**Hand-over after the visit to the bearing plant**

The customer makes steel rollers, 10 mm in diameter and 20 mm long, 12 g each. Two people pick out bad ones by eye and miss some. He wants a high-speed vision sorter that checks every roller and parts good from bad. We would build about twelve a year.

**What it must do**
- Run at 600 rollers a minute.
- Inspect the whole rolling surface, and measure diameter and length.
- Let no unchecked roller into the good box, even when power fails.
- Collect good rollers in lots of 2,000 in his containers, 400 x 300 x 170 mm, and rejects in 200 x 150 x 170 mm. Nobody may lift a full good box; it goes straight onto a low dolly.
- Let the operator clear a jam in the waiting line without tools.

**What it meets**
- His feeder stands on our machine: 60 kg, 450 x 600 mm. It delivers rollers end to end about 0.8 m above its base, through a hose 14 mm outside and 11 mm inside. It needs a 230 V socket and a run signal, and gives a ready contact.
- Supply is 230 V, 16 A; at most 400 W without the feeder. There is no compressed air.
- Floor space is 2.1 x 1.15 m, with 2.5 m below the pipes. The floor takes 450 kg without the feeder.
- The hall is at 10 to 35 °C, with oily dust. People work beside the machine all shift.

**Safety**
- Interlocked guards and emergency stop in two channels, to EN ISO 13849-1. Guards bear a 100 N push.

**Money and shop**
- He will pay about 90,000 euros, so building one, cameras included, may cost us 45,000.
- We are special-machine builders. At this volume there is no money for moulds or dies, and our press brake cannot fold inward lips on all four sides of one box.

# The design

**What ten rollers a second demand**

At 600 a minute, each roller has 100 ms. A full good box weighs 2,000 x 12 g + 0.9 kg = 25 kg, and the feeder presses with 600 N. These are the largest standing loads put on the machine; elsewhere timing and alignment decide.

**1. Let the rollers slide down a vee**

A belt hides the underside, so it needs a second belt, a turn-over and another drive. In free fall the rollers turn as they like, which spoils the measurement. A 90° vee holds the axis and needs no drive.

The vee multiplies friction by √2. At 30° a roller sticks at a friction of tan 30°/√2 = 0.41, which oily dust could reach; at 45° the limit is 0.71. I take 45°. With an assumed friction of 0.2, acceleration is 9.81 x (0.707 - 0.2) = 5 m/s².

**2. Release them singly**

A 60 mm polyurethane-tyred wheel holds the queue. At 200 mm/s, or 64 rpm, it releases ten 20 mm rollers a second; gravity then opens the gaps. The surface station lies 170 mm on, where speed is √(0.2² + 2 x 5 x 0.17) = 1.3 m/s and the next roller is about 107 mm behind.

Wheel and motor ride on a sprung arm, pressing with an estimated 21 N. At a friction of 0.95 the tyre can pass 21 x 0.95 x 0.03 = 0.6 Nm. The 0.32 Nm servo fails directly; a 2:1 toothed belt makes 0.64 Nm, and 1.8 Nm at peak.

**3. Look through gaps in the track**

Three 305 mm V-rails leave two 22 mm gaps, one for each station. A roller's middle passes the edge by about 12 mm, or 9 ms, before its front reaches the next rail, and it sinks 0.3 mm. The next vee starts 1.2 mm low and rises over 100 mm.

Three surface cameras would cost less, but each sees its edge at 60°, shortened to half. Four see it at 45°, shortened to 0.71. They sit in radial slots with 25 mm of focusing travel each way. Upper and lower lamps flash in turn, so no camera faces a lit ring.

The measuring station has a telecentric lens and collimated backlight on one dovetail bridge, so focusing keeps them aligned.

**4. Make reject the resting position**

Without compressed air, jets drop out. A servo flap would need a separate way home after a power cut. A 24 V rotary solenoid turns the flap to good, and a spring returns it to reject.

The flap swings 24° (0.42 rad). With an estimated inertia of 3.5e-5 kg m² and at least 0.085 Nm net, a stroke takes √(2 x 0.42 x 3.5e-5 / 0.085) = 19 ms. A roller clears the 60 mm flap in 80 mm / 3 m/s = 27 ms, leaving 73 ms. From the measuring station to the flap's tip takes about 140 ms, so some 120 ms are left for the computer to decide and the solenoid's current to build up.

**5. Land them softly, move the box level**

Two 25 mm tubes lead to drop brakes with rubber pads at 55°. The boxes stand on a flat tray against a fixed divider. The good box slides out at the rear, the reject box at the front.

An automatic box changer would cost another drive and guard. I leave it out: the controller stops wheel and feeder at 2,000 parts, or when a box is filled to 50 mm under its rim.

**6. Fit feeder and cabinet around the slope**

The cell is 1,050 mm long; a 680 mm side frame carries the feeder. Its shelf is at 910 mm, so the feeder delivers at 1,710 mm, in line with the slope. Its 6.35 mm steel plate spans 560 mm and sags at most 0.7 mm under 600 N; aluminium would sag three times as much. An 80 mm gap in a cross rail lets the hose through.

The electrical cabinet is 800 x 1,100 mm. Beside the machine, facing the front, it would make 2.6 m of length; turned across the end it would stand in front of the feeder; under the shelf only 560 mm of height is free. It hangs at the rear, above the box's way.

**7. Bolt the frame, and line up the track on one spine**

A welded frame of 60 x 60 x 3 steel tube weighs 5.4 kg/m and needs a jig and machined pads. Slotted 60 x 60 aluminium profile weighs about 3 kg/m, and needs only saw, drill and tap. Rails, stations and inlet stand on one 1,010 mm spine, lined up by tenons in one slot; the gate is bolted to the cross member at its foot.

**8. Guard without striking the switches**

Panes are 6 mm polycarbonate. A hinged door of about 8 kg, its free edge slammed at 1 m/s, brings 8 x 1² / 6 = 1.3 J; two 160 N/mm buffers yield √(2 x 1.3 / 320,000) = 2.9 mm, inside the safety switch's 4 mm gap. A trip opens two contactors, which cut servo, solenoid and feeder.

**Making twelve a year**

- Profiles: sawn, drilled, tapped.
- Deck, gussets, shelf, bezel, cabinet and screen box: laser-cut sheet, folded where needed. The cabinet's short-side lips are separate strips, spot-welded in.
- Panes, covers and end panel: routed flat.
- V-rails: C45, milled, hardened and ground, with a relief groove for the wheel.
- Stands, arm, gate housing, lever and slides: milled 6061 aluminium. Flap: wear steel. Gate liner: HDPE.
- Shafts, hub and bushes: turned. Tubes: bent 304.
- Drop brakes and belt guard: printed PA12, without moulds.
- Bought: servo, solenoid, cameras, optics, computer, sensors, switches, hinges, boxes. The strobe board is our own.

**Cables**

- Mains climbs the rear post to the main switch, then enters the cabinet.
- Sensors, lamps and triggers plug into three junction boxes on the spine. Five camera cables run directly to the computer, with slack for the slides.
- A mains socket and an M12 socket in the cabinet's floor serve the feeder.

**Assembly and service**

1. Build base, tray, divider and deck; stand posts and fit the fixed panes, except the upper one toward the feeder.
2. Complete the incline on the bench and lower it in; then fit the feeder pane.
3. Add screen box, top rails and roof.
4. Bolt on the side frame, then put in the end screws of the incline's upper cross member, whose heads would have barred the way of its posts; hang and wire the cabinet.
5. Hang doors, lay cables, then test stop circuit, gate rest position and focus.

Two slackened thumb screws free the queue cover, which pulls out to the front. The drop brakes also hang on thumb screws. Changing the gate liner means removing cradle, lever, lid and flap.

**Check against the brief**

- 600 a minute: met by calculation while running. With an assumed 45 s box change the mean is 2,000 / 245 s = 490 a minute. Whether that is enough is to be asked of him; if not, a box changer must be added.
- Rolling surface, diameter, length: all are viewed; defect size and accuracy are to be tested. At 2.2 m/s a 5 µs flash smears length by 11 µm, a 20 µs flash by 44 µm. End faces are not seen.
- No unchecked roller in good: the gate rests at reject; stroke and rebound are to be tested. The wheel has no brake, so rollers that creep without power go to reject.
- Level onto a dolly: open until he gives his dolly's height; its top must be 233 mm high like the tray, or the tray must move.
- Lots of 2,000: to be tested. At 60 % packing they lie 2,000 x 1.57 / 0.6 / (38.4 x 28.4) = 4.8 cm deep on average, but they land near one corner, and the heap must stay under the level sensor's stop; otherwise the good drop brake needs a deflector toward the box's middle. The reject box stops at about 1,100.
- Jam without tools: met where the line waits on the rail; in the inlet block and hose it is to be tested, and the block must be made to open by hand if it fails. Covers further down need a key.
- Feeder: met; 500 x 680 mm clear for its 450 x 600 mm, hose, socket and signals provided. It is taller than the 734 mm free under the rails around it, so those of one side must come off to let it in.
- Supply: met by calculation; 158 W for the 24 V loads, 20 W solenoid and 100 W servo make 278 W, which leaves 122 W of the 400 W for losses.
- Space: met; 1,831 x 1,017 x 2,250 mm over knobs, handles and cabinet, doors shut, in 2,100 x 1,150 x 2,500 mm. Open doors need about 0.4 m more in front, 0.8 m behind and 0.6 m at the screen's end; he must say if it is free.
- Mass: 380 kg budget against 450 kg; to be weighed.
- Two channels: built in; the performance level is to be validated.
- 100 N on guards: the largest slotted panes bow about 13 mm, and their edges draw in under 1 mm of at least 7.5 mm grip. The notched, screwed feeder pane and the taped window are to be tested.
- 10 to 35 °C, oily dust: the cabinet has gasket and filters, the screen box open vents without a filter. The heat in both at 35 °C must be worked out, and soiling tested; if the screen box fails, it needs a filter fan too.
- People beside it all shift: noise and stray flashes aren't shown; both are to be measured, and the chutes damped or panes darkened if need be.
- Cost: not costed; the parts list must be priced against 45,000 euros. Bolted profile, one servo, no moulds and no box changer serve it.

design.py (build123d, millimetres) builds the pieces and their assembly, and ends with product, the parts list, where each made piece names the folder of its shop programs. Its other words: bodies: what moves as one, the first standing still; joins: how the copies of a body hold; joints: a tree, each at 0 in the pose drawn; stops: copies that meet at the end of a range; couples: gears, screws, belts and cables; springs: their two ends; cables: drawn only; order: each copy with the way it comes from, and how far; show: about six seconds of the product at work; carries: the load of its use; yearly: how many are made in a year; spec: the ratings, loads, sizes and flows of such a product; drives: what moves each axis; tools: tool points with their payload. Part 1 of 4:

FILE: design.py
"""Diagonal camera sorter for small cylindrical parts, 600 a minute, without its feeder."""

import math
from collections import defaultdict
from contextlib import contextmanager
from functools import cache

from build123d import *


# Slotted profiles, line 6
grid, bar = 30, 60
slot_mouth, slot_lip, slot_width, slot_shoulder, slot_depth, slot_floor = 6.2, 2.2, 16, 4.5, 9.5, 6
core_d, core_boss, core_thread, profile_r = 5, 11, 20, 3
key_hole = 5.5  # lets a 4 mm key reach a connector screw

# Frame; heights are top faces, but base_z is the underside
cell_l, frame_l, frame_d = 1050, 1730, 800
base_z, deck_z, sill_z, shelf_z, back_z, mid_z, feeder_z, top_z = 110, 525, 820, 910, 1210, 1330, 1710, 1890
kick_z, eaves_z = base_z + 2 * bar, top_z - bar
bay_l, bay_d, side_bay = cell_l - 2 * bar, frame_d - 2 * bar, frame_l - cell_l - 2 * bar
sides_y, ends_x = (bar / 2, frame_d - bar / 2), (bar / 2, cell_l - bar / 2)
side_x = (cell_l + bar / 2, frame_l - bar / 2)
bearers_y = (175, 625)
deck_bearer_x = 700
side_bolts_z = (650, 1250, 1780)
end_stile_brackets = (600, 740)

# The feeder's hose or track comes straight down the parts' axis, through a gap in the cross rail; a splice joins the halves above it
infeed_gap, splice_l = 80, 320
splice_bolts = [(frame_d / 2 + s * v, feeder_z - down) for s in (-1, 1) for v, down in ((75, 45), (135, 15))]

# Sheet and plate gauges
thin, medium, stout, plate_t, heavy, thick = 1.52, 1.9, 3.04, 6.35, 9.53, 12.7
pane_t, pane_grip, window_t = 6, 8.5, 4
pane_drop = slot_depth - pane_grip  # a pane stands on the floor of its lower slot, with room to grow above and beside it

# Doors
door_gap = 4
door_w, door_z = (bay_l - 10) / 2, 560
door_h = eaves_z - door_gap - door_z
hinge_gap = 3
end_door_w, end_door_z = bay_d - 2 * hinge_gap, sill_z + door_gap
end_door_h = mid_z - bar - door_gap - end_door_z
door_hinges_z, end_hinges_z = (680, 1715), (895, 1195)
hinge_h, hinge_leaf, hinge_t, hinge_axis, hinge_knuckle, hinge_holes = 48, 28, 5.5, 7.5, 12, (16.5, 14)
door_swing, end_door_swing = 170, 112
handle_span, handle_rise, handle_d = 160, 45, 16
door_handle_z, end_handle_z = 1210, 1050
switch_size, switch_holes, actuator_t, switch_gap = (52, 20, 28), 16, 6, 4  # the actuator never touches the switch
switches_x, end_switch_y = (385, 665), 200
# Each door shuts on two buffers by its free corners; slammed at 1 m/s it presses them in by 3
door_stop_size, door_stop_holes, bumper_d, bumper_l = (44, 22, 28), 16, 16, 15
striker_size, striker_holes = (70, 22, 3), 28
door_stop_reach, end_stops_z = 395, (865, 1225)

# Feet, plates and caps
foot_pad, foot_thread, foot_h = 60, 12, 135
joint_plate_h, joint_plate_z = 118, 462
joint_holes = [(x, z - joint_plate_z) for z in (deck_z - 45, deck_z - 15, deck_z + 40) for x in (-15, 15)]
joint_keys = [(x, deck_z + grid / 2 - joint_plate_z) for x in (-15, 15)]  # a key reaches the sills' connector screws through the plate
cap_t, angle_leg, angle_t, angle_hole = 3, 28, 4, 15

# Screen box
screen_y0, screen_y1, screen_x1 = 175, 650, 500
screen_w, screen_h = screen_y1 - screen_y0, eaves_z - mid_z
screen_y, screen_z = (screen_y0 + screen_y1) / 2, (mid_z + eaves_z) / 2
window_w, window_h, window_lap = 355, 408, 8
bezel_rows, filler_rows = (-205, 0, 205), (-215, 0, 215)
box_h, box_lip, box_front = screen_h - 8, 22, 66
box_screws_x, box_screws_z = (110, 460), (-180, 180)
vent_at, vent_slots = (335, -115), 7
monitor_size, monitor_x, vesa = (315, 385, 45), 34, 100  # 17 inch upright
computer_size, computer_at, computer_holes = (180, 260, 80), 370, (70, 138)
entry_size, entry_z = (220, 30), -216  # cable entry in the back

# Glazed door before the screen, about the window's middle; its own X runs to the front. It shuts on the rear batten.
screen_door_h, screen_door_gap, screen_door_lap, screen_door_swing = 444, 3, 6, 126
hinge_edge, latch_edge = screen_w / 2 - grid - screen_door_gap, grid - screen_w / 2 - screen_door_lap
pintle_x, pintle_back, pintle_holes, socket_holes = hinge_edge - 10, 3.5, [(-6.5, 9), (6.5, 9)], [(0, -13), (0, -21)]
latch_x, latch_d, latch_reach, latch_depth = latch_edge + 17, 12, 13.5, (grid - slot_mouth) / 2

# Control cabinet; its own X runs toward the closed end, Y up, Z toward its door
cabinet_x, cabinet_top, cabinet_h, cabinet_d = 140, 2250, 1100, 160
cabinet_w, cabinet_door_d = 800, 35
cabinet_lip, gasket_w, gasket_t, gasket_gap = 20, 8, 5, 3.5  # the foam is squeezed by 30 %
cabinet_body_d, cabinet_z = cabinet_d - cabinet_door_d - gasket_gap, cabinet_top - cabinet_h / 2
cabinet_glands = [(2025 - cabinet_z, 62), (1990 - cabinet_z, 62)]
cabinet_bolts = [(x, z - cabinet_z) for x in (-360, 360) for z in (back_z - 15, eaves_z + 15)]
cabinet_entry, cabinet_entry_size = (-294, -440), (142, 44)
entry_lanes, entry_screws = [(6 - lane) * 10.5 for lane in range(13)], [(-77, 0), (77, 0)]
cabinet_hinges, fan_rows, fan_d, fan_holes = (-400, 400), (-250, 250), 76, 36
lock_x = cabinet_w / 2 - 45
panel_w, panel_h, panel_y, panel_gap = 680, 860, 70, 10  # mounting plate
panel_holes = [(x, panel_y + y) for x in (-320, 320) for y in (-410, 410)]
din_l, din_rows, din_holes = 600, (330, 40), (-280, 280)  # EN 60715 rail 35 x 7.5
drive_at, drive_size, drive_holes = (-220, -220), (45, 150, 125), 85
board_at, board_size, board_t, board_holes, board_gap = (60, -220), (100, 110), 1.6, (45, 50), 8
board_sockets = {"supply": (25, 48), "inputs": (-20, 48), "outputs": (0, -48)}
plate_earth_at, cabinet_earth_at, lug_mouth = (290, -300), (274, -490), (0, 18, 2.5)
bond_at, bond_loop = (-362, 90), 230  # the door's earth wire has a stud on each side of the hinge, and hangs so far below them
door_earth_at = (bond_at[0], -bond_at[1])
sockets_x, sockets_out = (-170, -95), 60  # for the feeder's supply and its run signal, in the cabinet's floor
socket_flange, socket_body, socket_depth, socket_holes_apart, signal_d, signal_depth = 50, 43, 30, 38, 16, 10
strap_z = 1000  # earth strap between the frames

# Cable holders: the tie's bore, and how far it lies beside the screw and above the face
tie_d, tie_aside, tie_up = 12, 18, 10
loom_z, loom_x, loom_y = eaves_z + 15 + tie_aside, cell_l - bar - tie_up, (bar + tie_up, frame_d - bar - tie_up)
cord_x = 45 - tie_aside

# Switches and lamp
isolator_at, isolator_size = (787, 1065), (80, 138, 72)
stop_at, stop_size, stop_travel = (806, 1214), (68, 68, 48), 4
buttons_z, buttons_size, buttons_holes, buttons_out = 1350, (40, 110, 50), 63, 30  # start, stop and reset, behind the rear post above the stop button
duct_y, duct_z, duct_l, duct_w, duct_pitch = frame_d - 45, 1310, 520, 25, 10
tower_at, tower_d, tower_stem, tower_base, tower_lens, tower_cap = (95, 85), 56, 62, 72, 56, 12

# Incline. u runs uphill along the parts' axis, v to the rear, w square to the track.
slope, track_origin = 45, (500, frame_d / 2, 1020)
beam_u, beam_l, beam_w = -290, 1050, 25
track_span = bay_d - 2 * plate_t
spine_top, spine_u, spine_l = -80, -240, 1010
spine_w = spine_top - bar / 2
leads_v, leads_w = 15 + tie_aside, spine_top - bar - tie_up  # the leads under the spine
crosses = [(spine_u - bar / 2, spine_w), (spine_u + spine_l + bar / 2, spine_w), (-85, spine_w - bar)]
foot_outline = [(265, deck_z - bar), (640, deck_z - bar), (640, 700), (320, 915), (265, 870)]
head_outline = [(915, 1510), (985, 1450), (1185, 1470), (1185, 1540), (1030, 1645), (985, 1645)]
foot_bolts = [(300, deck_z - 45), (600, deck_z - 45)]
head_bolts = [(cell_l - 45, 1470), (cell_l - 45, 1625)]
beam_bolts = [[(u - 20, beam_w + 15), (u + 10, beam_w - 15)] for u in (-245, 680, -80)]
hanger_w = 90
tenon_w, tenon_h, tenon_v = slot_mouth - 0.1, 2, 15  # what stands on the spine is lined up by its rear slot

# The pane that closes the cell toward the feeder. Its notch fits round spine, inlet block and hose: front edge, rear edge, top.
feeder_pane_w, feeder_pane_h = bay_d - 16, eaves_z - mid_z + grid - 1
feeder_notch = [(-36, 50, 1470), (-27, 27, 1540), (-16, 16, 1592)]
feeder_pane_holes = [(v, z) for v in (-300, -90, 90, 300) for z in (mid_z - grid / 2, eaves_z - grid / 2)]

# Track for rollers 10 x 20
part_d, part_l = 10, 20
rail_l, rail_w, rail_h, rail_gap = 305, 16, 20, 22
vee_root = -part_d / 2 * math.sqrt(2)
rail_bottom = -21
surface_u = 400
measure_u = surface_u - rail_l - rail_gap
rails_u = [surface_u + (rail_l + rail_gap) * (0.5 - k) for k in range(3)]
relief_w, relief_depth = 2.4, 1.5
rail_feet, ramp_l, ramp_drop, lead_in = 70, 100, 1.2, 0.3
cover_l, cover_w, cover_ear, wheel_window = 280, 7, (16, 44), (44, 14)  # the strip lies 2 above the parts
queue_cover_l, queue_cover_w = 245, 34  # it starts above the surface station, and reaches to the front for the fingers
stand_size, stand_groove, stand_grip = (30, 50, cover_w - spine_top), cover_w - rail_bottom, 62
stand_bolts, cover_screws, stand_tenon = [(-6, -15), (-6, 15)], [(8, -15), (8, 15)], (2, 15)
fork_holes, fork_t, fork_beam, fork_tip, fork_w = 7, 10, 53, 3.5, 3  # the beam crosses the part 3 above its axis; the tips end under the covers
inlet_u, inlet_size, hose_d = 733, (30, 50, 96), 14
fitting_d, fitting_pitch, fitting_thread = 20, 1.5, 10

# Metering unit, about the arm's pivot
pivot_u, pivot_w, arm_reach, arm_lift = 640, 34.8, 70, 4
arm_sink = 0.5  # degrees down to its stop, so that the part bears spring and weight: 21 N
wheel_d, wheel_w, hub_d, hub_boss = 60, 10, 50, 20
arm_v, arm_t, arm_tail, arm_low, motor_wall = 9, 20, 56, 18, 5
belt_pitch, belt_w, motor_teeth, wheel_teeth, belt_centres = 3, 9, 20, 40, 80.4  # HTD 3M, 252 long
belt_take_up = 1.5  # the motor slides so far each way, to fit and tension the belt
belt_v = arm_v + arm_t + 14
motor_flange, motor_l, motor_pilot, motor_pcd = 40, 100, 30, 46
shaft_d, spring_x, spring_seat_z, seat_bottom, tail_top = 8, 40, -47, -66, -6
hub_screw, pulley_screw, flat_w, flat_depth = -9.5, -9, 6.5, 0.5
arm_spring = dict(wire=1.2, outer=11, active_coils=9, free_length=37, fitted_length=30)
guard_ears = [(-38, 30), (-38, 58)]
seat_holes = [(28, -58), (52, -58)]
upright_v = arm_v + arm_t + 1
upright_bolts = [(x, spine_w - pivot_w + z) for x, z in ((-10, 15), (50, -15))]
bearing_od, bearing_w, ring_pcd = 19, 6, 28  # 698 and 626

# Surface station, about the gap in the rail
cross_u, cross_hub, cross_arm, cross_r, cross_bore = 35, 75, 44, 213, 52
camera_angles = (45, 135, 225, 315)
camera_side, camera_l, camera_r, camera_holes, camera_travel = 29, 42, 130, 10, 25
camera_plugs, plug_h, plug_axis = {"network": 6, "trigger": -8}, 20, 12
carriage_l, tongue_w = 50, 10
carriage_r = camera_r + camera_l / 2
lens_l, extension_l, bright_l = 40, 5, 14  # with its ring the lens is sharp at 80, and enlarges 0.3 times
dark_d, dark_t, dark_holes = 90, 16, 37
station_foot, station_foot_holes = (25, 66, 32), 25

# Measuring station, about the spine's top face
slide_size, dovetail_w, dovetail_h, dovetail_angle = (80, 90, 24), 40, 8, 60
slide_bolts, slide_grip = [(32, 15), (-32, -15)], 12
bridge_w, bridge_t, bridge_v0, bridge_v1, focus_travel = 50, 12, -135, 125, 25
focus_d, focus_at, focus_l, focus_v, lever_at = 8, (10, 8), 250, -193, (-5, -32)
optic_d, clamp_t, clamp_feet, clamps_v = 44, 20, 9, (-105, 100)
telecentric_v, telecentric_l, backlight_v, backlight_l = 67, 115, -72, 100
clamp_half, clamp_ear, clamp_slit = 29, 36, 1.6
tongue_play, tongue_lift, focus_bore = 0.1, 0.3, focus_d + 0.2
nut_plate_t, nut_plate_holes = 10, [(x, slide_size[2] + bridge_t / 2) for x in (-16, 16)]
knob_l, knob_boss, knob_rim = 18, 14, (8.5, 17.5)
tick_pitch, tick_v, tick_w, tick_depth = 2.5, 15, 0.8, 0.3
index_mark = (-bridge_w / 2 - 5, tick_v, 8)
ticks = [(1 - bridge_w / 2 + length / 2, tick_v + k * tick_pitch, length) for k in range(-10, 11) for length in [4 if k % 2 else 7]]

# Sorting gate, about the flap's shaft
gate_u, gate_half_swing = -350, 12
gate_x0, gate_x1, gate_w, gate_bottom, gate_top, gate_floor = -95, 103, 110, -30, 17, -5.5
flap_l, flap_hub, gate_shaft_d, flap_z, blade_h = 60, 13, 6, (-5, 9), 11
outlet_v, outlet_w, chute_d, chute_wall, chute_r, chute_socket, chute_run, chute_drop = 36, 1.5, 25, 1.5, 75, 15, 65, 75
socket_d, socket_screw = chute_d + 0.3, gate_x0 + 8
liner_x0, liner_z = gate_x0 + chute_socket + 3, (-10, 10)
gate_bolts, gate_grip = [(spine_u - bar / 2 - gate_u + x, y) for x in (-15, 15) for y in (-40, 40)], 62
lid_holes = [(x, y * side) for x, y in ((80, 24), (-10, 44)) for side in (-1, 1)] + [(-60, 0)]
lever_l, lever_r, lever_z, lever_h, lever_hub, lever_nose = 39, 9.5, -56, 14, 14, 4
lever_mid, lever_seat, lever_seat_at = lever_z + lever_h / 2, 12, (-13, 5)
pin_d, pin_l, flap_pin, lever_pin, solenoid_screw = 2.5, 12, 5, -38.5, -50
solenoid_z, solenoid_d, solenoid_l, solenoid_holes = -63, 59, 45, 15
buffer_x, buffer_d, buffer_l, sensor_r, sensor_gap, guide_d, guide_l = -31, 12, 15, 35, 0.5, 8, 16
cradle_x, cradle_w, cradle_floor, cradle_room = (-50, 32), 70, 6, lever_r + buffer_l
cradle_bolts = [(x, y) for x in (-44, 26) for y in (-30, 30)]
gate_spring = dict(wire=0.8, outer=10.4, active_coils=11, free_length=36, fitted_length=21.2)  # 0.09 Nm at reject, 0.1 at good
# The light flap and lever cross in 20 ms. The buffers give back under 15 % of the blow, so the tip rebounds by less than 4 degrees and
# stays out of the parts' path; the next part comes after 72 ms.
junctions, junction_size, junction_holes = [(-10, 15), (270, 15), (110, -15)], (150, 30, 20), 68  # for sensors, lamps and triggers

# Outlets and boxes
eye_window, eye_holes, eye_plug = 25, [(32, -10), (32, 10)], 54
brake_room, brake_w, brake_h, brake_wall, brake_flange = (-60, 22), 46, 112, 3, 4  # no passage is under two parts' lengths, so they can't arch
brake_holes, brake_ear, level_aside = [(50, -14), (50, 14)], 12, 60
pad_span, pad_t, pad_pinch, pad_slope, pads_z = (7, 60), 5, 0.3, 55, (0, -56)
good_box, reject_box, box_rim, boxes_x = (400, 300, 170), (200, 150, 170), 6, 70
good_box_at, reject_box_at = [(boxes_x + l / 2, frame_d / 2 + s * (w + plate_t) / 2) for s, (l, w, _) in ((1, good_box), (-1, reject_box))]
box_sensors = [(240, y + s * (w / 2 - 4)) for s, (_, y), (_, w, _) in ((-1, reject_box_at, reject_box), (1, good_box_at, good_box))]
tray_y, tray_play, tray_guide, tray_ear = (160, frame_d - 3), 4, 22, 14
tray_holes = [(45, tray_y[0] + tray_ear), (45, 720), (490, frame_d - 45), (490, frame_d - 15)]  # on ears beside the boxes' way
divider_x, divider_tabs, tab_w, tab_play = (78, 440), (210, 400), 30, 0.3

X, Y, Z = Vector(1, 0, 0), Vector(0, 1, 0), Vector(0, 0, 1)
U, W = X.rotate(Axis.Y, -slope), Z.rotate(Axis.Y, -slope)
track = Plane(track_origin, U, W).location
LOW = (Align.CENTER, Align.CENTER, Align.MIN)
HIGH = (Align.CENTER, Align.CENTER, Align.MAX)
CUT = Mode.SUBTRACT
pitches = {3: 0.5, 4: 0.7, 5: 0.8, 6: 1, 8: 1.25, 12: 1.75}
clearance = {3: 3.4, 4: 4.5, 5: 5.5, 6: 6.6}


def facing(origin, out, across=None):
    """A place whose Z points out of a face."""
    return Plane(origin=origin, x_dir=across, z_dir=out).location


def spot(at, *point):
    return (at * Pos(*point)).position


def on_side(u, w):
    """x and z of a point of the incline."""
    point = spot(track, u, 0, w)
    return point.X, point.Z


def polar(r, angle):
    return r * math.cos(math.radians(angle)), r * math.sin(math.radians(angle))


def turned(point, angle):
    return tuple(Vector(*point).rotate(Axis.Z, angle))[:2]


def corners(x, y):
    return [(x * i, y * k) for i in (-1, 1) for k in (-1, 1)]


drive_studs = [(drive_at[0], drive_at[1] + s * drive_holes) for s in (-1, 1)]
panel_studs = [(x, y) for x in din_holes for y in din_rows] + drive_studs + [plate_earth_at]
buttons_gland = (buttons_z - cabinet_z, buttons_out)
feeder_socket_at, signal_socket_at = (facing((x, -cabinet_h / 2, sockets_out), -Y, X) for x in sockets_x)
socket_screws = corners(socket_holes_apart / 2, socket_holes_apart / 2)
cross_bolts = [[(u - 15, w + 15), (u + 15, w - 15)] for u, w in crosses]
queue_screws = [(s * rail_feet + cover_screws[0][0], cover_screws[0][1]) for s in (-1, 1)]
ring_holes = [polar(ring_pcd / 2, a) for a in (60, 180, 300)]
motor_holes = [polar(motor_pcd / 2, a) for a in (45, 135, 225, 315)]
gate_spring_x = turned(lever_seat_at, gate_half_swing)[0]
gate_sensors = [turned((-sensor_r, 0), s * gate_half_swing) for s in (1, -1)]
chute_start = spot(track, gate_u + gate_x0 + chute_socket, 0, outlet_w)
chute_knee = chute_start - U * (chute_run + chute_r * math.tan(math.radians((90 - slope) / 2)))
outlets = [(chute_knee.X, frame_d / 2 + v) for v in (-outlet_v, outlet_v)]
brakes_at = [Pos(x, y, deck_z) for x, y in outlets]
pads_at = [Pos(x, 0, z) * Rot(0, 0, turn) * Rot(0, pad_slope, 0) for x, z, turn in zip(brake_room[::-1], pads_z, (180, 0))]
level_sensors = [(x + level_aside, y + s * level_aside) for (x, y), s in zip(outlets, (-1, 1))]
deck_holes = [(x, y) for x in (45, deck_bearer_x + 15, cell_l - 45) for y in (120, frame_d - 120)]
shelf_holes = [(x, y) for x in (cell_l + 45, frame_l - 45) for y in (120, frame_d - 120)]
roof_holes = [(x, y) for x in (200, cell_l / 2, cell_l - 200) for y in (45, frame_d - 45)]

# Sawn profiles: width, height, length
profiles = {
    "Bottom rail": (bar, bar, cell_l), "Deck rail": (bar, bar, cell_l), "Top rail": (bar, bar, cell_l),
    "Long rail": (bar, bar, bay_l), "Cross rail": (bar, bar, bay_d), "Bearer cross rail": (bar, bar, bay_d),
    "Screen rail": (bar, bar, bay_d), "Inner cross rail": (grid, bar, bay_d), "Box bearer": (grid, grid, bay_l),
    "Leg": (bar, bar, deck_z - base_z - 2 * bar), "Front post": (bar, bar, eaves_z - deck_z), "Rear post": (bar, bar, eaves_z - deck_z),
    "Door sill": (grid, bar, bay_l), "End sill": (grid, grid, bay_d), "End stile": (grid, grid, sill_z - grid - deck_z), "Batten": (grid, grid, screen_h),
    "Back rail": (grid, bar, bay_l), "Guard rail": (grid, grid, bay_l), "Guard stile": (grid, grid, back_z - deck_z - 2 * bar),
    "Hinge stile": (grid, grid, door_h), "Handle stile": (grid, grid, door_h), "Door rail": (grid, grid, door_w - bar),
    "End hinge stile": (grid, grid, end_door_h), "End handle stile": (grid, grid, end_door_h), "End door rail": (grid, grid, end_door_w - bar),
    "Side post": (bar, bar, top_z - base_z), "Side leg": (bar, bar, shelf_z - base_z - 2 * bar), "Upper side post": (bar, bar, top_z - shelf_z),
    "Side rail": (bar, bar, side_bay), "Double side rail": (bar, 2 * bar, side_bay), "Shelf cross rail": (bar, 2 * bar, bay_d),
    "Shelf end rail": (bar, 2 * bar, frame_d), "Feeder rail": (bar, bar, side_bay - bar), "Feeder cross rail": (bar, bar, (frame_d - infeed_gap) / 2),
    "Splice rail": (grid, bar, splice_l),
    "Beam": (bar, bar, beam_l), "Spine": (bar, bar, spine_l), "Track cross member": (bar, bar, track_span), "Track prop": (bar, bar, track_span),
}
# Filled in as the frame is laid out: the cores that take a screw, and the holes across each profile
tapped_cores, cross_holes = defaultdict(set), defaultdict(set)


# ---------------------------------------------------------------- features

def rod(at, d, length):
    return at * Solid.make_cylinder(d / 2, length)


def bores(places, d, depth):
    """Holes that go in against each place's Z."""
    return [rod(at * Pos(0, 0, -depth), d, depth) for at in places]


def tapped(places, d, depth):
    """Blind threads, with three pitches of tap drill beyond them."""
    return bores(places, d, depth) + bores(places, d - pitches[d], depth + 3 * pitches[d])


def seat(at, d, depth):
    """A bore with a lead-in chamfer."""
    return bores([at], d, depth) + [at * Pos(0, 0, -lead_in) * Solid.make_cone(d / 2, d / 2 + lead_in, lead_in)]


def on_top(points, z):
    return [Pos(x, y, z) for x, y in points]


def underneath(points, z):
    return [facing((x, y, z), -Z) for x, y in points]


def lathe_section(points):
    """Half a section, as radius and height, to be revolved about Z."""
    with BuildSketch(Plane.XZ) as half:
        Polygon(*points, align=None)
    return half.sketch


def outline(points, r=0):
    with BuildSketch() as shape:
        with BuildLine():
            Polyline(*points, close=True)
        make_face()
        if r:
            fillet(shape.vertices(), r)
    return shape.sketch


def between(x0, y0, x1, y1):
    return [(x0, y0), (x1, y0), (x1, y1), (x0, y1)]


def centred(x, y):
    return between(-x, -y, x, y)


def flat_piece(shape, t, *holes):
    """A plate on XY; holes are pairs of a diameter and its centres."""
    with BuildPart() as plate:
        extrude(shape, t, dir=Z)
        for d, centres in holes:
            add(bores(on_top(centres, t), d, t), mode=CUT)
    return plate.part


def tenon(u0, u1):
    """Stands down from z = 0 into the spine's slot."""
    return Pos(u0, tenon_v - tenon_w / 2, -tenon_h) * Solid.make_box(u1 - u0, tenon_w, tenon_h)


def flange(at, length, height, t, wider=0):
    """A flange folded up square at an inner radius of t. at lies on the sheet's underside, in the flange's outer face, with X pointing out."""
    with BuildPart() as fold:
        with BuildSketch(Plane.XZ):
            with Locations((-2 * t, 2 * t)):
                Circle(2 * t)
                Circle(t, mode=CUT)
                Rectangle(2 * t, 2 * t, align=(Align.MIN, Align.MAX), mode=Mode.INTERSECT)
        extrude(amount=length / 2, both=True)
        with Locations((-t / 2, 0, 2 * t)):
            Box(t, length + 2 * wider, height - 2 * t, align=LOW)
    return at * fold.part


def pan(w, h, depth, t, lip):
    """A sheet with four sides that nearly close at the corners, the long ones with a lip turned inward."""
    with BuildPart() as tray:
        Box(w - 4 * t, h - 4 * t, t, align=LOW)
        for angle, reach, length in ((0, w, h), (90, h, w), (180, w, h), (270, h, w)):
            side = Rot(0, 0, angle) * Pos(reach / 2, 0)
            lipped = length > reach
            add(flange(side, length - 4 * t, depth - 2 * t * lipped, t, wider=t - 0.3))
            if lipped:
                add(flange(side * facing((0, 0, depth), -X, Z), length - 4 * t, lip, t))
    return tray.part


def cores(w, h):
    return [((i + 0.5) * grid - w / 2, (k + 0.5) * grid - h / 2) for i in range(w // grid) for k in range(h // grid)]


@cache
def profile_section(w, h):
    """One slot to every 30 of each face, a core behind it, and one void between the cores."""
    slot = [(slot_mouth / 2, 1), (slot_mouth / 2, -slot_lip), (slot_width / 2, -slot_lip), (slot_width / 2, -slot_shoulder), (slot_floor / 2, -slot_depth)]
    room = (grid - core_boss) / 2
    void = [(5, -slot_lip), (5, -5.3), (room, -9.8), (room, -grid + room - 1)]
    with BuildSketch() as section:
        RectangleRounded(w, h, profile_r)
        for angle, along, out in ((0, w, h), (90, h, w), (180, w, h), (270, h, w)):
            count = along // grid
            for half, stations in ((slot, [(k + 0.5) * grid for k in range(count)]), (void, [k * grid for k in range(1, count)])):
                for s in stations:
                    add(Rot(0, 0, angle) * Pos(s - along / 2, out / 2) * outline([(-x, y) for x, y in half] + half[::-1]), mode=CUT)
        if min(w, h) > grid:
            Rectangle(w - grid - core_boss, h - grid - core_boss, mode=CUT)
        with Locations(*cores(w, h)):
            Circle(core_d / 2, mode=CUT)
    return section.sketch


def profile(name):
    """A sawn length along Z, with its cores tapped M6 and its cross holes."""
    w, h, length = profiles[name]
    with BuildPart() as piece:
        extrude(profile_section(w, h), length)
        ends = [facing((x, y, length * end), Z if end else -Z) for x, y, end in sorted(tapped_cores[name])]
        across = [hole for at, out, d, depth in sorted(cross_holes[name]) for hole in bores([facing(at, out)], d, depth)]
        if ends or across:
            add(bores(ends, 6, core_thread) + across, mode=CUT)
    return piece.part


def pane(w, h):
    """A pane for an opening of that size; it reaches into the slots all round, and its corners are cut off."""
    with BuildSketch() as shape:
        Rectangle(w + 2 * pane_grip, h + 2 * pane_grip)
        chamfer(shape.vertices(), 2 * pane_grip + 0.5)
    return flat_piece(shape.sketch, pane_t)


# ---------------------------------------------------------------- profiles

def make_bottom_rail():
    return profile("Bottom rail")


def make_deck_rail():
    return profile("Deck rail")


def make_top_rail():
    return profile("Top rail")


def make_long_rail():
    return profile("Long rail")


def make_cross_rail():
    return profile("Cross rail")


def make_bearer_cross_rail():
    return profile("Bearer cross rail")


def make_screen_rail():
    return profile("Screen rail")


def make_inner_cross_rail():
    return profile("Inner cross rail")


def make_box_bearer():
    return profile("Box bearer")


def make_leg():
    return profile("Leg")


def make_front_post():
    return profile("Front post")


def make_rear_post():
    return profile("Rear post")


def make_door_sill():
    return profile("Door sill")


def make_end_sill():
    return profile("End sill")


def make_end_stile():
    return profile("End stile")


def make_batten():
    return profile("Batten")


def make_back_rail():
    return profile("Back rail")


def make_guard_rail():
    return profile("Guard rail")


def make_guard_stile():
    return profile("Guard stile")


def make_hinge_stile():
    return profile("Hinge stile")


def make_handle_stile():
    return profile("Handle stile")


def make_door_rail():
    return profile("Door rail")


def make_end_hinge_stile():
    return profile("End hinge stile")


def make_end_handle_stile():
    return profile("End handle stile")


def make_end_door_rail():
    return profile("End door rail")


def make_side_post():
    return profile("Side post")


def make_side_leg():
    return profile("Side leg")


def make_upper_side_post():
    return profile("Upper side post")


def make_side_rail():
    return profile("Side rail")


def make_double_side_rail():
    return profile("Double side rail")


def make_shelf_cross_rail():
    return profile("Shelf cross rail")


def make_shelf_end_rail():
    return profile("Shelf end rail")


def make_feeder_rail():
    return profile("Feeder rail")


def make_feeder_cross_rail():
    return profile("Feeder cross rail")


def make_splice_rail():
    return profile("Splice rail")


def make_beam():
    return profile("Beam")


def make_spine():
    return profile("Spine")


def make_track_cross_member():
    return profile("Track cross member")


def make_track_prop():
    return profile("Track prop")


# ---------------------------------------------------------------- panes, plates and covers

def make_door_pane():
    return pane(door_w - bar, door_h - bar)


def make_end_door_pane():
    return pane(end_door_w - bar, end_door_h - bar)


def make_end_pane():
    return pane(bay_d - grid, profiles["End stile"][2])


def make_end_panel():
    return pane(bay_d, profiles["Leg"][2])


def make_guard_pane():
    return pane(bay_l - bar, profiles["Guard stile"][2])


def make_inner_pane():
    return pane(bay_d, mid_z - grid - deck_z)


def make_feeder_pane():
    """Drawn in v and z; it is lowered over the incline's head."""
    low = mid_z - grid
    steps = list(zip(feeder_notch, [low] + [top for *_, top in feeder_notch]))
    front, rear = ([(edges[k], z) for (*edges, top), foot in steps for z in (foot, top)] for k in (0, 1))
    frame = between(-feeder_pane_w / 2, low, feeder_pane_w / 2, low + feeder_pane_h)
    return flat_piece(outline(frame[:1] + front + rear[::-1] + frame[1:], 4), pane_t, (clearance[6], feeder_pane_holes))


def make_back_pane():
    with BuildPart() as back:
        add(pane(bay_l, eaves_z - back_z))
        with BuildSketch():
            with Locations((cabinet_x + cabinet_w / 2 - cabinet_entry[0] - cell_l / 2, cabinet_z + cabinet_entry[1] - (eaves_z + back_z) / 2 + pane_drop)):
                RectangleRounded(*cabinet_entry_size, 10)
        extrude(amount=pane_t, mode=CUT)
    return back.part


def make_window():
    return flat_piece(outline(centred(window_w / 2 + window_lap, window_h / 2 + window_lap), 4), window_t)


def make_foot_plate():
    return flat_piece(outline(centred(bar / 2, bar / 2), profile_r), thick, (foot_thread, [(0, 0)]), (clearance[6], [(-15, -15), (15, 15)]))


def make_joint_plate():
    return flat_piece(outline(between(-bar / 2, 0, bar / 2, joint_plate_h), 2), stout, (clearance[6], joint_holes), (key_hole, joint_keys))


def divider_slots(sheet, t):
    with BuildPart() as slotted:
        add(sheet)
        with Locations(*[(x, frame_d / 2) for x in divider_tabs]):
            Box(tab_w + tab_play, plate_t + tab_play, t, align=LOW, mode=CUT)
    return slotted.part


def make_deck():
    eyes = [(x + u, y + v) for x, y in outlets for u, v in eye_holes]
    brakes = [tuple(spot(at, x, y, 0))[:2] for at in brakes_at for x, y in brake_holes]
    return divider_slots(flat_piece(outline(between(grid, bar + 8, cell_l - grid, frame_d - bar - 8), 3), plate_t, (clearance[5], deck_holes),
                                    (chute_d + 4, outlets), (4, eyes), (5, brakes), (18, level_sensors + box_sensors)), plate_t)


def make_shelf():
    return flat_piece(outline(between(cell_l + 2, bar + 2, frame_l - 2, frame_d - bar - 2), 3), plate_t, (clearance[5], shelf_holes))


def make_roof():
    return flat_piece(outline(between(grid, grid, cell_l - grid, frame_d - grid), 3), medium, (clearance[5], roof_holes), (18.5, [tower_at]))


def make_box_tray():
    """Its folded sides lead each box to the divider. Nothing stands on its floor, so the full box slides out level onto a dolly."""
    inset = box_rim - tray_play + stout
    left, narrow, wide = boxes_x + inset, boxes_x + reject_box[0] - inset, boxes_x + good_box[0] - inset
    front, rear = tray_y
    (x0, near), (_, far), (x1, last), _ = tray_holes
    ear, relief = tray_ear, 6
    base = [(x0 - ear, front), (206, front), (narrow, 220), (narrow, 388), (445, 388), (wide, 410), (wide, last - ear), (x1 + ear, last - ear), (x1 + ear, rear),
            (left, rear), (left, far + ear), (x0 - ear, far + ear), (x0 - ear, far - ear), (left, far - ear), (left, near + ear), (x0 - ear, near + ear)]
    with BuildPart() as tray:
        add(divider_slots(flat_piece(outline(base), stout, (clearance[5], tray_holes)), stout))
        for x, side, y0, y1 in ((left, -1, near + ear + relief, far - ear - relief), (narrow, 1, 220, 370), (wide, 1, 410, last - ear - relief)):
            add(flange(Pos(x + side * 2 * stout, (y0 + y1) / 2) * Rot(0, 0, 90 - 90 * side), y1 - y0, tray_guide, stout))
    return tray.part


def make_divider():
    """Parts the two boxes from tray to deck, and is the stop for both; its tabs stand in their slots."""
    h = deck_z - kick_z - stout - tab_play
    with BuildSketch() as wall:
        add(outline(between(divider_x[0], 0, divider_x[1], h), 3))
        for x in divider_tabs:
            add(outline(between(x - tab_w / 2, -plate_t, x + tab_w / 2, h + plate_t), 1.5))
    return flat_piece(wall.sketch, plate_t)


def pintle_screws(holes):
    return [(pintle_x + x, s * (screen_door_h / 2 + z)) for s in (-1, 1) for x, z in holes]


def screen_door_outline(gap):
    return outline(between(latch_edge - gap, -screen_door_h / 2 - gap, hinge_edge + gap, screen_door_h / 2 + gap), 2 + gap)


def make_bezel():
    with BuildSketch() as frame:
        RectangleRounded(screen_w, screen_h - 4, 3)
        add(screen_door_outline(screen_door_gap), mode=CUT)
    return flat_piece(frame.sketch, stout, (clearance[5], [(s * (screen_w - grid) / 2, z) for s in (-1, 1) for z in bezel_rows]), (clearance[3], pintle_screws(pintle_holes)))


def make_screen_door():
    with BuildSketch() as leaf:
        add(screen_door_outline(0))
        RectangleRounded(window_w, window_h, 3, mode=CUT)
    return flat_piece(leaf.sketch, stout, (clearance[3], pintle_screws(socket_holes)), (latch_d + 0.3, [(latch_x, 0)]))


def filler(width):
    """Closes the gap between a post and the bezel; X runs from the post."""
    return flat_piece(outline(between(1, 2 - screen_h / 2, width - 1, screen_h / 2 - 2), 2), medium, (clearance[5], [(grid / 2, z) for z in filler_rows]))


def make_front_filler():
    return filler(screen_y0 - bar)


def make_rear_filler():
    return filler(frame_d - bar - screen_y1)


def make_screen_side():
    """X runs into the cell from the frame's face; the rear copy is turned over, so that its vent lies low."""
    lip_l, lip_x = screen_x1 - 2 * thin - box_front, (screen_x1 - 2 * thin + box_front) / 2
    with BuildPart() as side:
        with BuildSketch():
            add(outline(between(2, 2 * thin - box_h / 2, screen_x1 - 2 * thin, box_h / 2 - 2 * thin)))
            with Locations(*[(box_front - 1.5, s * (box_h / 2 - 2 * thin)) for s in (-1, 1)]):
                Rectangle(3, 4, mode=CUT)
            with Locations(vent_at), GridLocations(12, 0, vent_slots, 1):
                SlotOverall(76, 6, rotation=90, mode=CUT)
            with Locations(*[(grid / 2, z) for z in box_screws_z]):
                Circle(clearance[5] / 2, mode=CUT)
            with Locations(*[(monitor_x + monitor_size[2] + 20, z) for z in (-40, 40)]):
                Circle(clearance[4] / 2, mode=CUT)
        extrude(amount=thin)
        add(flange(Pos(screen_x1, 0), box_h - 4 * thin, box_lip, thin))
        for s in (-1, 1):
            add(flange(Pos(lip_x, s * box_h / 2) * Rot(0, 0, 90 * s), lip_l, box_lip, thin))
            add(bores([facing((x, s * box_h / 2, 13), Y * s) for x in box_screws_x], 3.3, thin), mode=CUT)
        add(bores([facing((screen_x1, z, 13), X) for z in box_screws_z], 3.3, thin), mode=CUT)
    return side.part


def screen_sheet(*holes):
    screws = [(x, s * (screen_w / 2 + thin - 13)) for x in box_screws_x for s in (-1, 1)]
    return flat_piece(outline(between(bar + 2, -screen_w / 2, screen_x1, screen_w / 2), 2), thin, (clearance[4], screws), *holes)


def make_screen_lid():
    return screen_sheet()


def make_screen_floor():
    return screen_sheet((4, [(computer_at + x, y) for x, y in corners(*computer_holes)]))


def make_screen_back():
    with BuildPart() as back:
        with BuildSketch():
            RectangleRounded(screen_w, box_h, 2)
            with Locations((0, entry_z)):
                SlotOverall(*entry_size, mode=CUT)
            with Locations(*corners(screen_w / 2 + thin - 13, box_screws_z[1])):
                Circle(clearance[4] / 2, mode=CUT)
        extrude(amount=thin)
    return back.part


def make_monitor_bracket():  # VESA 100
    with BuildPart() as bracket:
        Box(screen_w - 4 * medium, 130, medium, align=LOW)
        for angle in (0, 180):
            add(flange(Rot(0, 0, angle) * Pos(screen_w / 2, 0), 130, 32, medium))
        add(bores(on_top(corners(vesa / 2, vesa / 2), medium), clearance[4], medium), mode=CUT)
        add(bores([facing((s * screen_w / 2, y, 20), X * s) for s in (-1, 1) for y in (-40, 40)], 3.3, medium), mode=CUT)
    return bracket.part


def make_cabinet():
    hinge_side = lambda y, z: facing((-cabinet_w / 2, y, z), -X)
    with BuildPart() as cabinet:
        add(pan(cabinet_w, cabinet_h, cabinet_body_d, thin, cabinet_lip))
        with BuildSketch():
            with Locations(cabinet_entry):
                RectangleRounded(*cabinet_entry_size, 10)
        extrude(amount=thin, mode=CUT)
        add(bores(on_top(cabinet_bolts, thin), clearance[6], thin) + bores(on_top(panel_holes, thin), 8.7, thin) + bores(on_top([cabinet_earth_at, bond_at], thin), 5, thin), mode=CUT)
        add(bores(on_top([(cabinet_entry[0] + x, cabinet_entry[1] + y) for x, y in entry_screws], thin), 3.3, thin), mode=CUT)
        add(bores([facing((cabinet_w / 2, y, z), X) for y, z in cabinet_glands + [buttons_gland]], 20.5, thin), mode=CUT)
        add(bores([feeder_socket_at], socket_body + 1, thin) + bores([feeder_socket_at * Pos(x, y) for x, y in socket_screws], 3.3, thin), mode=CUT)
        add(bores([signal_socket_at], signal_d + 0.5, thin), mode=CUT)
        add(bores([hinge_side(y + s * hinge_holes[1], cabinet_body_d + gasket_gap / 2 - hinge_holes[0]) for y in cabinet_hinges for s in (-1, 1)], 6.4, thin), mode=CUT)
        add(bores([hinge_side(y, cabinet_body_d / 2) for y in fan_rows], fan_d, thin), mode=CUT)
        add(bores([hinge_side(y + s * fan_holes, cabinet_body_d / 2 + s * fan_holes) for y in fan_rows for s in (-1, 1)], clearance[4], thin), mode=CUT)
    return cabinet.part


def make_cabinet_door():
    with BuildPart() as door:
        add(pan(cabinet_w, cabinet_h, cabinet_door_d, thin, cabinet_lip))
        add(bores([Pos(lock_x, 0, thin)], 22.5, thin) + bores(on_top([door_earth_at], thin), 5, thin), mode=CUT)
        add(bores([facing((-cabinet_w / 2, y + s * hinge_holes[1], cabinet_door_d + gasket_gap / 2 - hinge_holes[0]), -X) for y in cabinet_hinges for s in (-1, 1)], 6.4, thin), mode=CUT)
    return door.part


def make_lip_strip():
    """Carries the lip across the short sides of cabinet and door, where the brake's punch leaves no room for one; its foot lies on z = 0."""
    length = cabinet_w - 2 * cabinet_lip - 1
    with BuildPart() as strip:
        Box(cabinet_lip - 2 * thin, length, thin, align=(Align.MAX, Align.CENTER, Align.MIN))
        add(flange(Pos(2 * thin, 0), length, cabinet_lip - thin, thin))
    return strip.part


def make_mounting_plate():
    board = [(board_at[0] + x, board_at[1] + y) for x, y in corners(*board_holes)]
    return flat_piece(outline(between(-panel_w / 2, panel_y - panel_h / 2, panel_w / 2, panel_y + panel_h / 2), 5), stout,
                      (clearance[6], panel_holes), (5, panel_studs), (4.2, board))


def make_strobe_board():
    return flat_piece(outline(centred(board_size[0] / 2, board_size[1] / 2)), board_t, (3.2, corners(*board_holes)))


# ---------------------------------------------------------------- incline and track

def side_plate(points, bolts, k):
    """Joins a beam to a cross member; drawn in x and z of the frame."""
    return flat_piece(outline(points, 6), plate_t, (clearance[6], bolts + [on_side(u, w) for u, w in beam_bolts[k] + cross_bolts[k]]))


def make_foot_gusset():
    return side_plate(foot_outline, foot_bolts, 0)


def make_head_gusset():
    return side_plate(head_outline, head_bolts, 1)


def make_hanger():
    u, w = crosses[2]
    return side_plate([on_side(*p) for p in between(u - hanger_w / 2, w - bar / 2, u + hanger_w / 2, beam_w + bar / 2)], [], 2)


def make_v_rail():
    root = vee_root - rail_bottom
    with BuildPart() as rail:
        Box(rail_l, rail_w, rail_h, align=LOW)
        with BuildSketch(Plane.YZ) as vee:
            Polygon((0, root), (rail_w / 2, root + rail_w / 2), (-rail_w / 2, root + rail_w / 2), align=None)
        extrude(amount=rail_l / 2, both=True, mode=CUT)
        # A long, flat ramp at the upper end catches the part after each gap
        extrude(Pos(rail_l / 2 - ramp_l, 0) * vee.sketch, math.hypot(ramp_l, ramp_drop), dir=(ramp_l, 0, -ramp_drop), mode=CUT)
        with BuildSketch(Plane.YZ), Locations((0, root - relief_depth + 3)):  # relief for the grinding wheel
            SlotOverall(6, relief_w, rotation=90)
        extrude(amount=rail_l / 2, both=True, mode=CUT)
        add(tapped(underneath([(-rail_feet, 0), (rail_feet, 0)], 0), 5, 8), mode=CUT)
    return rail.part


def make_rail_stand():
    """Holds a rail in its groove, the cover on its top and a light barrier on its lower face."""
    l, w, h = stand_size
    with BuildPart() as stand:
        Box(l, w, h, align=LOW)
        add(tenon(*stand_tenon))
        with Locations((0, 0, h)):
            Box(l, rail_w + 0.1, stand_groove, align=HIGH, mode=CUT)
        add(bores(on_top(stand_bolts, h), clearance[6], h) + bores(on_top(stand_bolts, h), 11, h - stand_grip), mode=CUT)
        add(bores(underneath([(0, 0)], 0), clearance[5], h) + bores(underneath([(0, 0)], 0), 10, 6), mode=CUT)
        add(tapped(on_top(cover_screws, h), 4, 10), mode=CUT)
        add(tapped([facing((-l / 2, s * fork_holes, fork_w - fork_beam - spine_top), -X) for s in (-1, 1)], 4, 12), mode=CUT)
    return stand.part


def make_rail_cover():
    """A clear strip over a rail, which leaves too little room for a part to get out; it widens to an ear on each stand."""
    l, w = cover_ear
    side = [(-cover_l / 2, rail_w / 2)]
    for u in (s * rail_feet + cover_screws[0][0] for s in (-1, 1)):
        side += [(u - l / 2, rail_w / 2), (u - l / 2, w / 2), (u + l / 2, w / 2), (u + l / 2, rail_w / 2)]
    side.append((cover_l / 2, rail_w / 2))
    screws = [(s * rail_feet + u, v) for s in (-1, 1) for u, v in cover_screws]
    return flat_piece(outline([(u, -v) for u, v in side] + side[::-1], 4), window_t, (clearance[4], screws))


def make_queue_cover():
    """Its notches for the wheel and for two thumb screws are open to the rear: with the screws slackened it pulls out to the front, and the queue lies open."""
    l, w = wheel_window
    u, top = pivot_u - arm_reach - rails_u[0], cover_l / 2
    with BuildPart() as strip:
        with BuildSketch() as shape:
            add(outline(between(top - queue_cover_l, -queue_cover_w, top, rail_w / 2)))
            add(outline(between(u - l / 2, -w / 2, u + l / 2, rail_w), 4), mode=CUT)
            for x, y in queue_screws:
                add(SlotCenterPoint((x, 0), (x, y), clearance[4], mode=Mode.PRIVATE), mode=CUT)
            fillet([v for v in shape.vertices() if v.Y > rail_w / 2 - 0.1 or v.Y < 0.1 - queue_cover_w], 2)
        extrude(amount=window_t)
    return strip.part


def make_inlet_block():  # takes a push-in fitting M20 x 1.5 for the feeder's hose
    l, w, h = inlet_size
    mouth, core, depth = facing((l / 2, 0, -spine_top), X), fitting_d - fitting_pitch, fitting_thread + 2 * fitting_pitch
    with BuildPart() as block:
        Box(l, w, h, align=LOW)
        add(tenon(*stand_tenon))
        add(bores([mouth], part_d + 1, l) + bores([mouth], core, depth) + bores([mouth], fitting_d, fitting_thread + 0.5), mode=CUT)
        add(mouth * Pos(0, 0, -depth - 0.3 * core) * Solid.make_cone(0, core / 2, 0.3 * core), mode=CUT)  # the drill's point leads the parts in
        add(bores(on_top(stand_bolts, h), clearance[6], h) + bores(on_top(stand_bolts, h), 11, h - stand_grip), mode=CUT)
    return block.part


def pillar(d, bore, length):
    with BuildPart() as spacer:
        Cylinder(d / 2, length, align=LOW)
        chamfer(spacer.edges().filter_by(GeomType.CIRCLE), 0.3)
        Hole(bore / 2)
    return spacer.part


# ---------------------------------------------------------------- metering unit
# Arm, upright, seat and guard are drawn in u and w about the pivot; their Z points to the front.

def make_metering_arm():
    wheel, motor = (-arm_reach, 0), (-arm_reach, belt_centres)
    x0, x1, top = -arm_reach - 24, -arm_reach + 24, belt_centres + 24
    with BuildPart() as arm:
        extrude(outline([(x0, -arm_low), (arm_tail, -arm_low), (arm_tail, tail_top), (20, tail_top), (10, 14), (-30, 20), (-30, 66), (x1, 80), (x1, top), (x0, top)], 4), arm_t, dir=Z)
        with BuildSketch(Plane.XY.offset(arm_t)):
            add(outline(between(x0 - 5, 22, 0, top + 5)))
        extrude(amount=motor_wall - arm_t, mode=CUT)
        add(seat(facing((0, 0, 0), -Z), 12, arm_t) + bores(on_top([wheel], arm_t), 16, arm_t), mode=CUT)
        add(seat(facing((*wheel, 0), -Z), bearing_od, 3 * bearing_w), mode=CUT)
        add(tapped(underneath([(wheel[0] + x, y) for x, y in ring_holes], 0), 3, 8), mode=CUT)
        with BuildSketch(), Locations(motor):
            SlotCenterToCenter(2 * belt_take_up, motor_pilot + 0.1, rotation=90)
            with Locations(*motor_holes):
                SlotCenterToCenter(2 * belt_take_up, clearance[4], rotation=90)
        extrude(amount=motor_wall, mode=CUT)
        add(bores(underneath(guard_ears, 0), 4, motor_wall), mode=CUT)
        add(bores([facing((spring_x, -arm_low, arm_t / 2), -Y)], 8, arm_low + tail_top), mode=CUT)
    return arm.part


def make_metering_upright():
    low = spine_w - pivot_w - bar / 2
    return flat_piece(outline([(-22, low), (64, low), (64, -40), (14, 14), (-22, 14)], 6), thick,
                      (6, [(0, 0)]), (clearance[6], upright_bolts), (clearance[5], seat_holes))


def make_spring_seat():
    """Seats the arm's spring; its step ends the arm's lift."""
    step = -arm_low - (arm_tail - 4) * math.tan(math.radians(arm_lift))
    with BuildPart() as block:
        extrude(outline([(22, seat_bottom), (60, seat_bottom), (60, step), (49, step), (49, spring_seat_z), (22, spring_seat_z)]), arm_t + 1, dir=Z)
        add(tapped(underneath(seat_holes, 0), 5, 12), mode=CUT)
        top = [facing((spring_x, spring_seat_z, arm_t / 2 + 1), Y)]
        add(bores(top, 5, spring_seat_z - seat_bottom) + bores(top, clearance[5], 8) + bores(top, 12, 1), mode=CUT)
    return block.part


def make_pivot_sleeve():
    with BuildPart() as sleeve:
        revolve(lathe_section([(3.2, 0), (4.7, 0), (4.98, 0.3), (4.98, arm_t + 1.2), (8, arm_t + 1.2), (8, arm_t + 3), (3.2, arm_t + 3)]), Axis.Z)
    return sleeve.part


def make_pivot_bush():
    with BuildPart() as bush:
        revolve(lathe_section([(5.01, 0), (8, 0), (8, 1), (6.02, 1), (6.02, arm_t + 0.5), (5.7, arm_t + 1), (5.01, arm_t + 1)]), Axis.Z)
    return bush.part


def make_wheel_shaft():
    """Z runs to the rear from the track's middle."""
    r, shoulder, end = shaft_d / 2, arm_v + 2, belt_v + 6
    with BuildPart() as shaft:
        revolve(lathe_section([(0, -14), (r - 0.5, -14), (r, -13.5), (r, wheel_w / 2), (5.5, wheel_w / 2), (5.5, shoulder), (r, shoulder), (r, end - 0.5), (r - 0.5, end), (0, end)]), Axis.Z)
        with Locations((r, 0, hub_screw), (r, 0, belt_v + pulley_screw)):
            Box(2 * flat_depth, shaft_d, flat_w, mode=CUT)
    return shaft.part


def make_wheel_hub():
    half = wheel_w / 2
    with BuildPart() as hub:
        revolve(lathe_section([(shaft_d / 2 + 0.01, -14), (hub_boss / 2 - 0.5, -14), (hub_boss / 2, -13.5), (hub_boss / 2, -half), (hub_d / 2, -half), (hub_d / 2, half - 0.5), (hub_d / 2 - 0.5, half), (shaft_d / 2 + 0.01, half)]), Axis.Z)
        add(bores([facing((hub_boss / 2, 0, hub_screw), X)], 4, 8), mode=CUT)
    return hub.part


def make_tyre():
    with BuildPart() as tyre:
        Cylinder(wheel_d / 2, wheel_w)
        Hole(hub_d / 2)
    return tyre.part


def make_bearing_spacer():
    return pillar(bearing_od - 0.1, 16, bearing_w)


def make_wheel_shaft_spacer():
    return pillar(11, shaft_d + 0.1, bearing_w)

def make_gate_shaft_spacer():
    return pillar(9.5, gate_shaft_d + 0.1, bearing_w)


def make_bearing_ring():
    with BuildPart() as ring:
        with BuildSketch():
            Circle(17.5)
            Circle(8.25, mode=CUT)
            with Locations(*ring_holes):
                Circle(clearance[3] / 2, mode=CUT)
        extrude(amount=thin)
    return ring.part


def make_belt_guard():
    depth, wall = belt_v + 11 - arm_v - arm_t, 2
    room = between(-arm_reach - 22, -22, -arm_reach + 22, belt_centres + 22)
    shell = between(-arm_reach - 22 - wall, -22 - wall, -arm_reach + 22 + wall, belt_centres + 22 + wall)
    with BuildPart() as guard:
        extrude(outline(shell, 8), depth, dir=-Z)
        fillet(guard.edges().group_by(Axis.Z)[0], 2)
        extrude(outline(between(-arm_reach + 22, guard_ears[0][1] - 7, guard_ears[0][0] + 7, guard_ears[1][1] + 7), 2), 3, dir=-Z)
        extrude(outline(room, 6), depth - wall, dir=-Z, mode=CUT)
        add(bores(on_top(guard_ears, 0), clearance[4], 3), mode=CUT)
    return guard.part


def coil(spring):
    with BuildPart() as tube:
        Cylinder(spring["outer"] / 2, spring["fitted_length"], align=LOW)
        Hole(spring["outer"] / 2 - spring["wire"])
    return tube.part


def make_arm_spring():
    return coil(arm_spring)


# ---------------------------------------------------------------- surface station

def make_camera_cross():
    """Drawn in v and w about the parts' axis; Z points uphill."""
    with BuildPart() as cross:
        with BuildSketch():
            Circle(cross_hub)
            for angle in camera_angles[:2]:
                RectangleRounded(2 * cross_r, cross_arm, 8, rotation=angle)
            add(outline(between(-40, spine_top, 40, 0)))
            Circle(cross_bore / 2, mode=CUT)
            for angle in camera_angles:
                with Locations(polar(carriage_r, angle)):
                    SlotOverall(carriage_l + 2 * camera_travel, tongue_w + 0.1, rotation=angle, mode=CUT)
            with Locations((-dark_holes, 0), (dark_holes, 0)):
                Circle(clearance[4] / 2, mode=CUT)
            with Locations(*[(s * station_foot_holes, spine_top + station_foot[2] / 2) for s in (-1, 1)]):
                Circle(clearance[5] / 2, mode=CUT)
            with Locations(*[(s * fork_holes, fork_w + fork_beam) for s in (-1, 1)]):
                Circle(2, mode=CUT)
        extrude(amount=heavy)
    return cross.part


def make_station_foot():
    l, w, h = station_foot
    with BuildPart() as foot:
        Box(l, w, h, align=LOW)
        add([tenon(-l / 2, -5), tenon(5, l / 2)])
        add(bores(on_top([(0, -15), (0, 15)], h), clearance[6], h), mode=CUT)
        add(tapped([facing((-l / 2, s * station_foot_holes, h / 2), -X) for s in (-1, 1)], 5, 12), mode=CUT)
    return foot.part


def make_camera_carriage():
    """X points away from the track; the tongue stands on z = 0 and runs in the cross."""
    h = cross_u - camera_side / 2
    with BuildPart() as carriage:
        with BuildSketch():
            RectangleRounded(carriage_l + 2, grid, 2)
        extrude(amount=-h)
        with BuildSketch():
            SlotOverall(carriage_l, tongue_w)
        extrude(amount=heavy - 0.5)
        screws = on_top([(0, -camera_holes), (0, camera_holes)], 0)
        add(bores(screws, clearance[3], h) + bores(screws, 6.5, h - 8), mode=CUT)
        add(tapped(on_top([(0, 0)], heavy - 0.5), 5, 12), mode=CUT)
    return carriage.part


def make_light_spacer():
    return pillar(8, clearance[4], 2 * (cross_u - dark_t))


# ---------------------------------------------------------------- measuring station

def dovetail(play, lift):
    """The dovetail's section in u and w, about the spine's top face."""
    floor, run = slide_size[2] - dovetail_h, 1 / math.tan(math.radians(dovetail_angle))
    low, high = dovetail_w / 2 - play - lift * run, dovetail_w / 2 - play - dovetail_h * run
    with BuildSketch(Plane.XZ) as section:
        Polygon((-low, floor + lift), (low, floor + lift), (high, slide_size[2]), (-high, slide_size[2]), align=None)
    return section.sketch


def make_slide_base():
    l, w, h = slide_size
    with BuildPart() as base:
        Box(l, w, h, align=LOW)
        add(tenon(-l / 2, 20))
        extrude(dovetail(0, 0), w / 2, both=True, mode=CUT)
        add(bores(on_top(slide_bolts, h), clearance[6], h) + bores(on_top(slide_bolts, h), 11, h - slide_grip), mode=CUT)
        add(bores(on_top([lever_at], h), 6, h), mode=CUT)
        add(bores([facing((focus_at[0], -w / 2, focus_at[1]), -Y)], focus_bore, 15) + bores([facing((focus_at[0], w / 2, focus_at[1]), Y)], 9.5, w - 15), mode=CUT)
        with BuildSketch(Plane.XY.offset(h)):
            with Locations(index_mark[:2]):
                SlotOverall(index_mark[2], tick_w)
        extrude(amount=-tick_depth, mode=CUT)
    return base.part


def make_bridge():
    low, top = slide_size[2], slide_size[2] + bridge_t
    with BuildPart() as bridge:
        with Locations((0, (bridge_v0 + bridge_v1) / 2, low)):
            Box(bridge_w, bridge_v1 - bridge_v0, bridge_t, align=LOW)
        extrude(Pos(0, bridge_v0) * dovetail(tongue_play, tongue_lift), bridge_v1 - bridge_v0, dir=Y)
        with BuildSketch(Plane.XY.offset(top)):
            with Locations(lever_at):
                SlotCenterToCenter(2 * focus_travel - 0.4, 6.4, rotation=90)
        extrude(amount=-top, mode=CUT)
        screws = [(s * clamp_feet, v) for v in clamps_v for s in (-1, 1)]
        add(bores(on_top(screws, top), clearance[5], top) + bores(underneath(screws, low - dovetail_h), 10, 6), mode=CUT)
        add(tapped([facing((x, bridge_v0, z), -Y) for x, z in nut_plate_holes], 4, 10), mode=CUT)
        with BuildSketch(Plane.XY.offset(top)):
            for x, y, length in ticks:
                with Locations((x, y)):
                    SlotOverall(length, tick_w)
        extrude(amount=-tick_depth, mode=CUT)
    return bridge.part


def make_nut_plate():
    return flat_piece(outline(between(-bridge_w / 2, -4, bridge_w / 2, slide_size[2] + bridge_t), 3), nut_plate_t, (focus_d, [focus_at]), (clearance[4], nut_plate_holes))


def make_focus_knob():
    with BuildPart() as knob:
        revolve(lathe_section([(focus_d / 2, 0), (knob_boss / 2, 0), (knob_boss / 2, 8), (13.5, 8), (14, knob_rim[0]), (14, knob_rim[1]), (13.5, knob_l), (focus_d / 2, knob_l)]), Axis.Z)
    return knob.part


def make_optic_clamp():
    """Drawn in u and w about the optical axis."""
    low = spine_top + slide_size[2] + bridge_t
    with BuildPart() as clamp:
        with BuildSketch():
            add(outline(between(-clamp_half, low, clamp_ear, clamp_half), 4))
            Circle(optic_d / 2 + 0.01, mode=CUT)
            Rectangle(clamp_ear, clamp_slit, align=(Align.MIN, Align.CENTER), mode=CUT)
        extrude(amount=clamp_t / 2, both=True)
        add(tapped([facing((s * clamp_feet, low, 0), -Y) for s in (-1, 1)], 5, 12), mode=CUT)
        pinch = [facing((clamp_half, clamp_half, 0), Y)]
        add(bores(pinch, clearance[5], clamp_half) + tapped(pinch, 5, 42), mode=CUT)
    return clamp.part


# ---------------------------------------------------------------- sorting gate

def gate_channel():
    """The Y: an inlet, a recess that hides the flap's tip, and two branches round a splitter."""
    end = liner_x0 - 10
    wall = [(gate_x1 + 10, 8), (70, 8), (70, 17), (50, 17), (0, 27), (-58, outlet_v + 9), (end, outlet_v + 9), (end, outlet_v - 9), (-62, outlet_v - 9), (-7.5, 5.5)]
    with BuildSketch() as channel:
        add(outline(wall + [(x, -y) for x, y in wall[::-1]]))
        fillet([v for v in channel.vertices() if -7 < v.X < gate_x1 or end < v.X < -8], 4)
    return channel.sketch


def make_gate_housing():
    """Carries the bearings, the liner and, in its raised end, the chutes."""
    bed = liner_z[0]
    with BuildPart() as housing:
        extrude(Pos(0, 0, gate_bottom) * outline(between(gate_x0, -gate_w / 2, gate_x1, gate_w / 2), 3), gate_top - gate_bottom, dir=Z)
        extrude(Pos(0, 0, bed) * outline(between(liner_x0, -gate_w / 2, gate_x1, gate_w / 2)), gate_top - bed, dir=Z, mode=CUT)
        add(seat(facing((0, 0, gate_bottom), -Z), bearing_od, 3 * bearing_w) + bores(underneath([(0, 0)], gate_bottom), 12, bed - gate_bottom), mode=CUT)
        add(tapped(underneath(ring_holes, gate_bottom), 3, 8) + tapped(underneath(cradle_bolts, gate_bottom), 4, 10), mode=CUT)
        add(bores(on_top(gate_bolts, bed), clearance[6], bed - gate_bottom) + bores(on_top(gate_bolts, bed), 11, bed - spine_top - gate_grip), mode=CUT)
        add(tapped(on_top(lid_holes, bed), 4, 10), mode=CUT)
        sockets = [facing((gate_x0, s * outlet_v, outlet_w), -X) for s in (-1, 1)]
        add(bores(sockets, socket_d, chute_socket) + bores(sockets, chute_d - 2 * chute_wall, liner_x0 - gate_x0), mode=CUT)
        add(bores([facing((socket_screw, s * gate_w / 2, outlet_w), Y * s) for s in (-1, 1)], 4, 8), mode=CUT)
    return housing.part


def gate_plate(t):
    """Liner and lid share their outline; the gate's bolts pass through both."""
    return flat_piece(outline(between(liner_x0, -gate_w / 2, gate_x1, gate_w / 2), 3), t, (clearance[4], lid_holes), (11, gate_bolts))


def make_gate_liner():
    """A wearing part of polyethylene, which takes the parts' blows without marking them."""
    bed, top = liner_z
    with BuildPart() as liner:
        add(Pos(0, 0, bed) * gate_plate(top - bed))
        extrude(Pos(0, 0, gate_floor) * gate_channel(), top - gate_floor, dir=Z, mode=CUT)
        add(bores(on_top([(0, 0)], gate_floor), 10.5, gate_floor - bed), mode=CUT)
    return liner.part


def make_gate_lid():
    return gate_plate(window_t)


def pin_hole(z, way):
    return rod(facing(Z * z - way * 10, way), pin_d, 20)
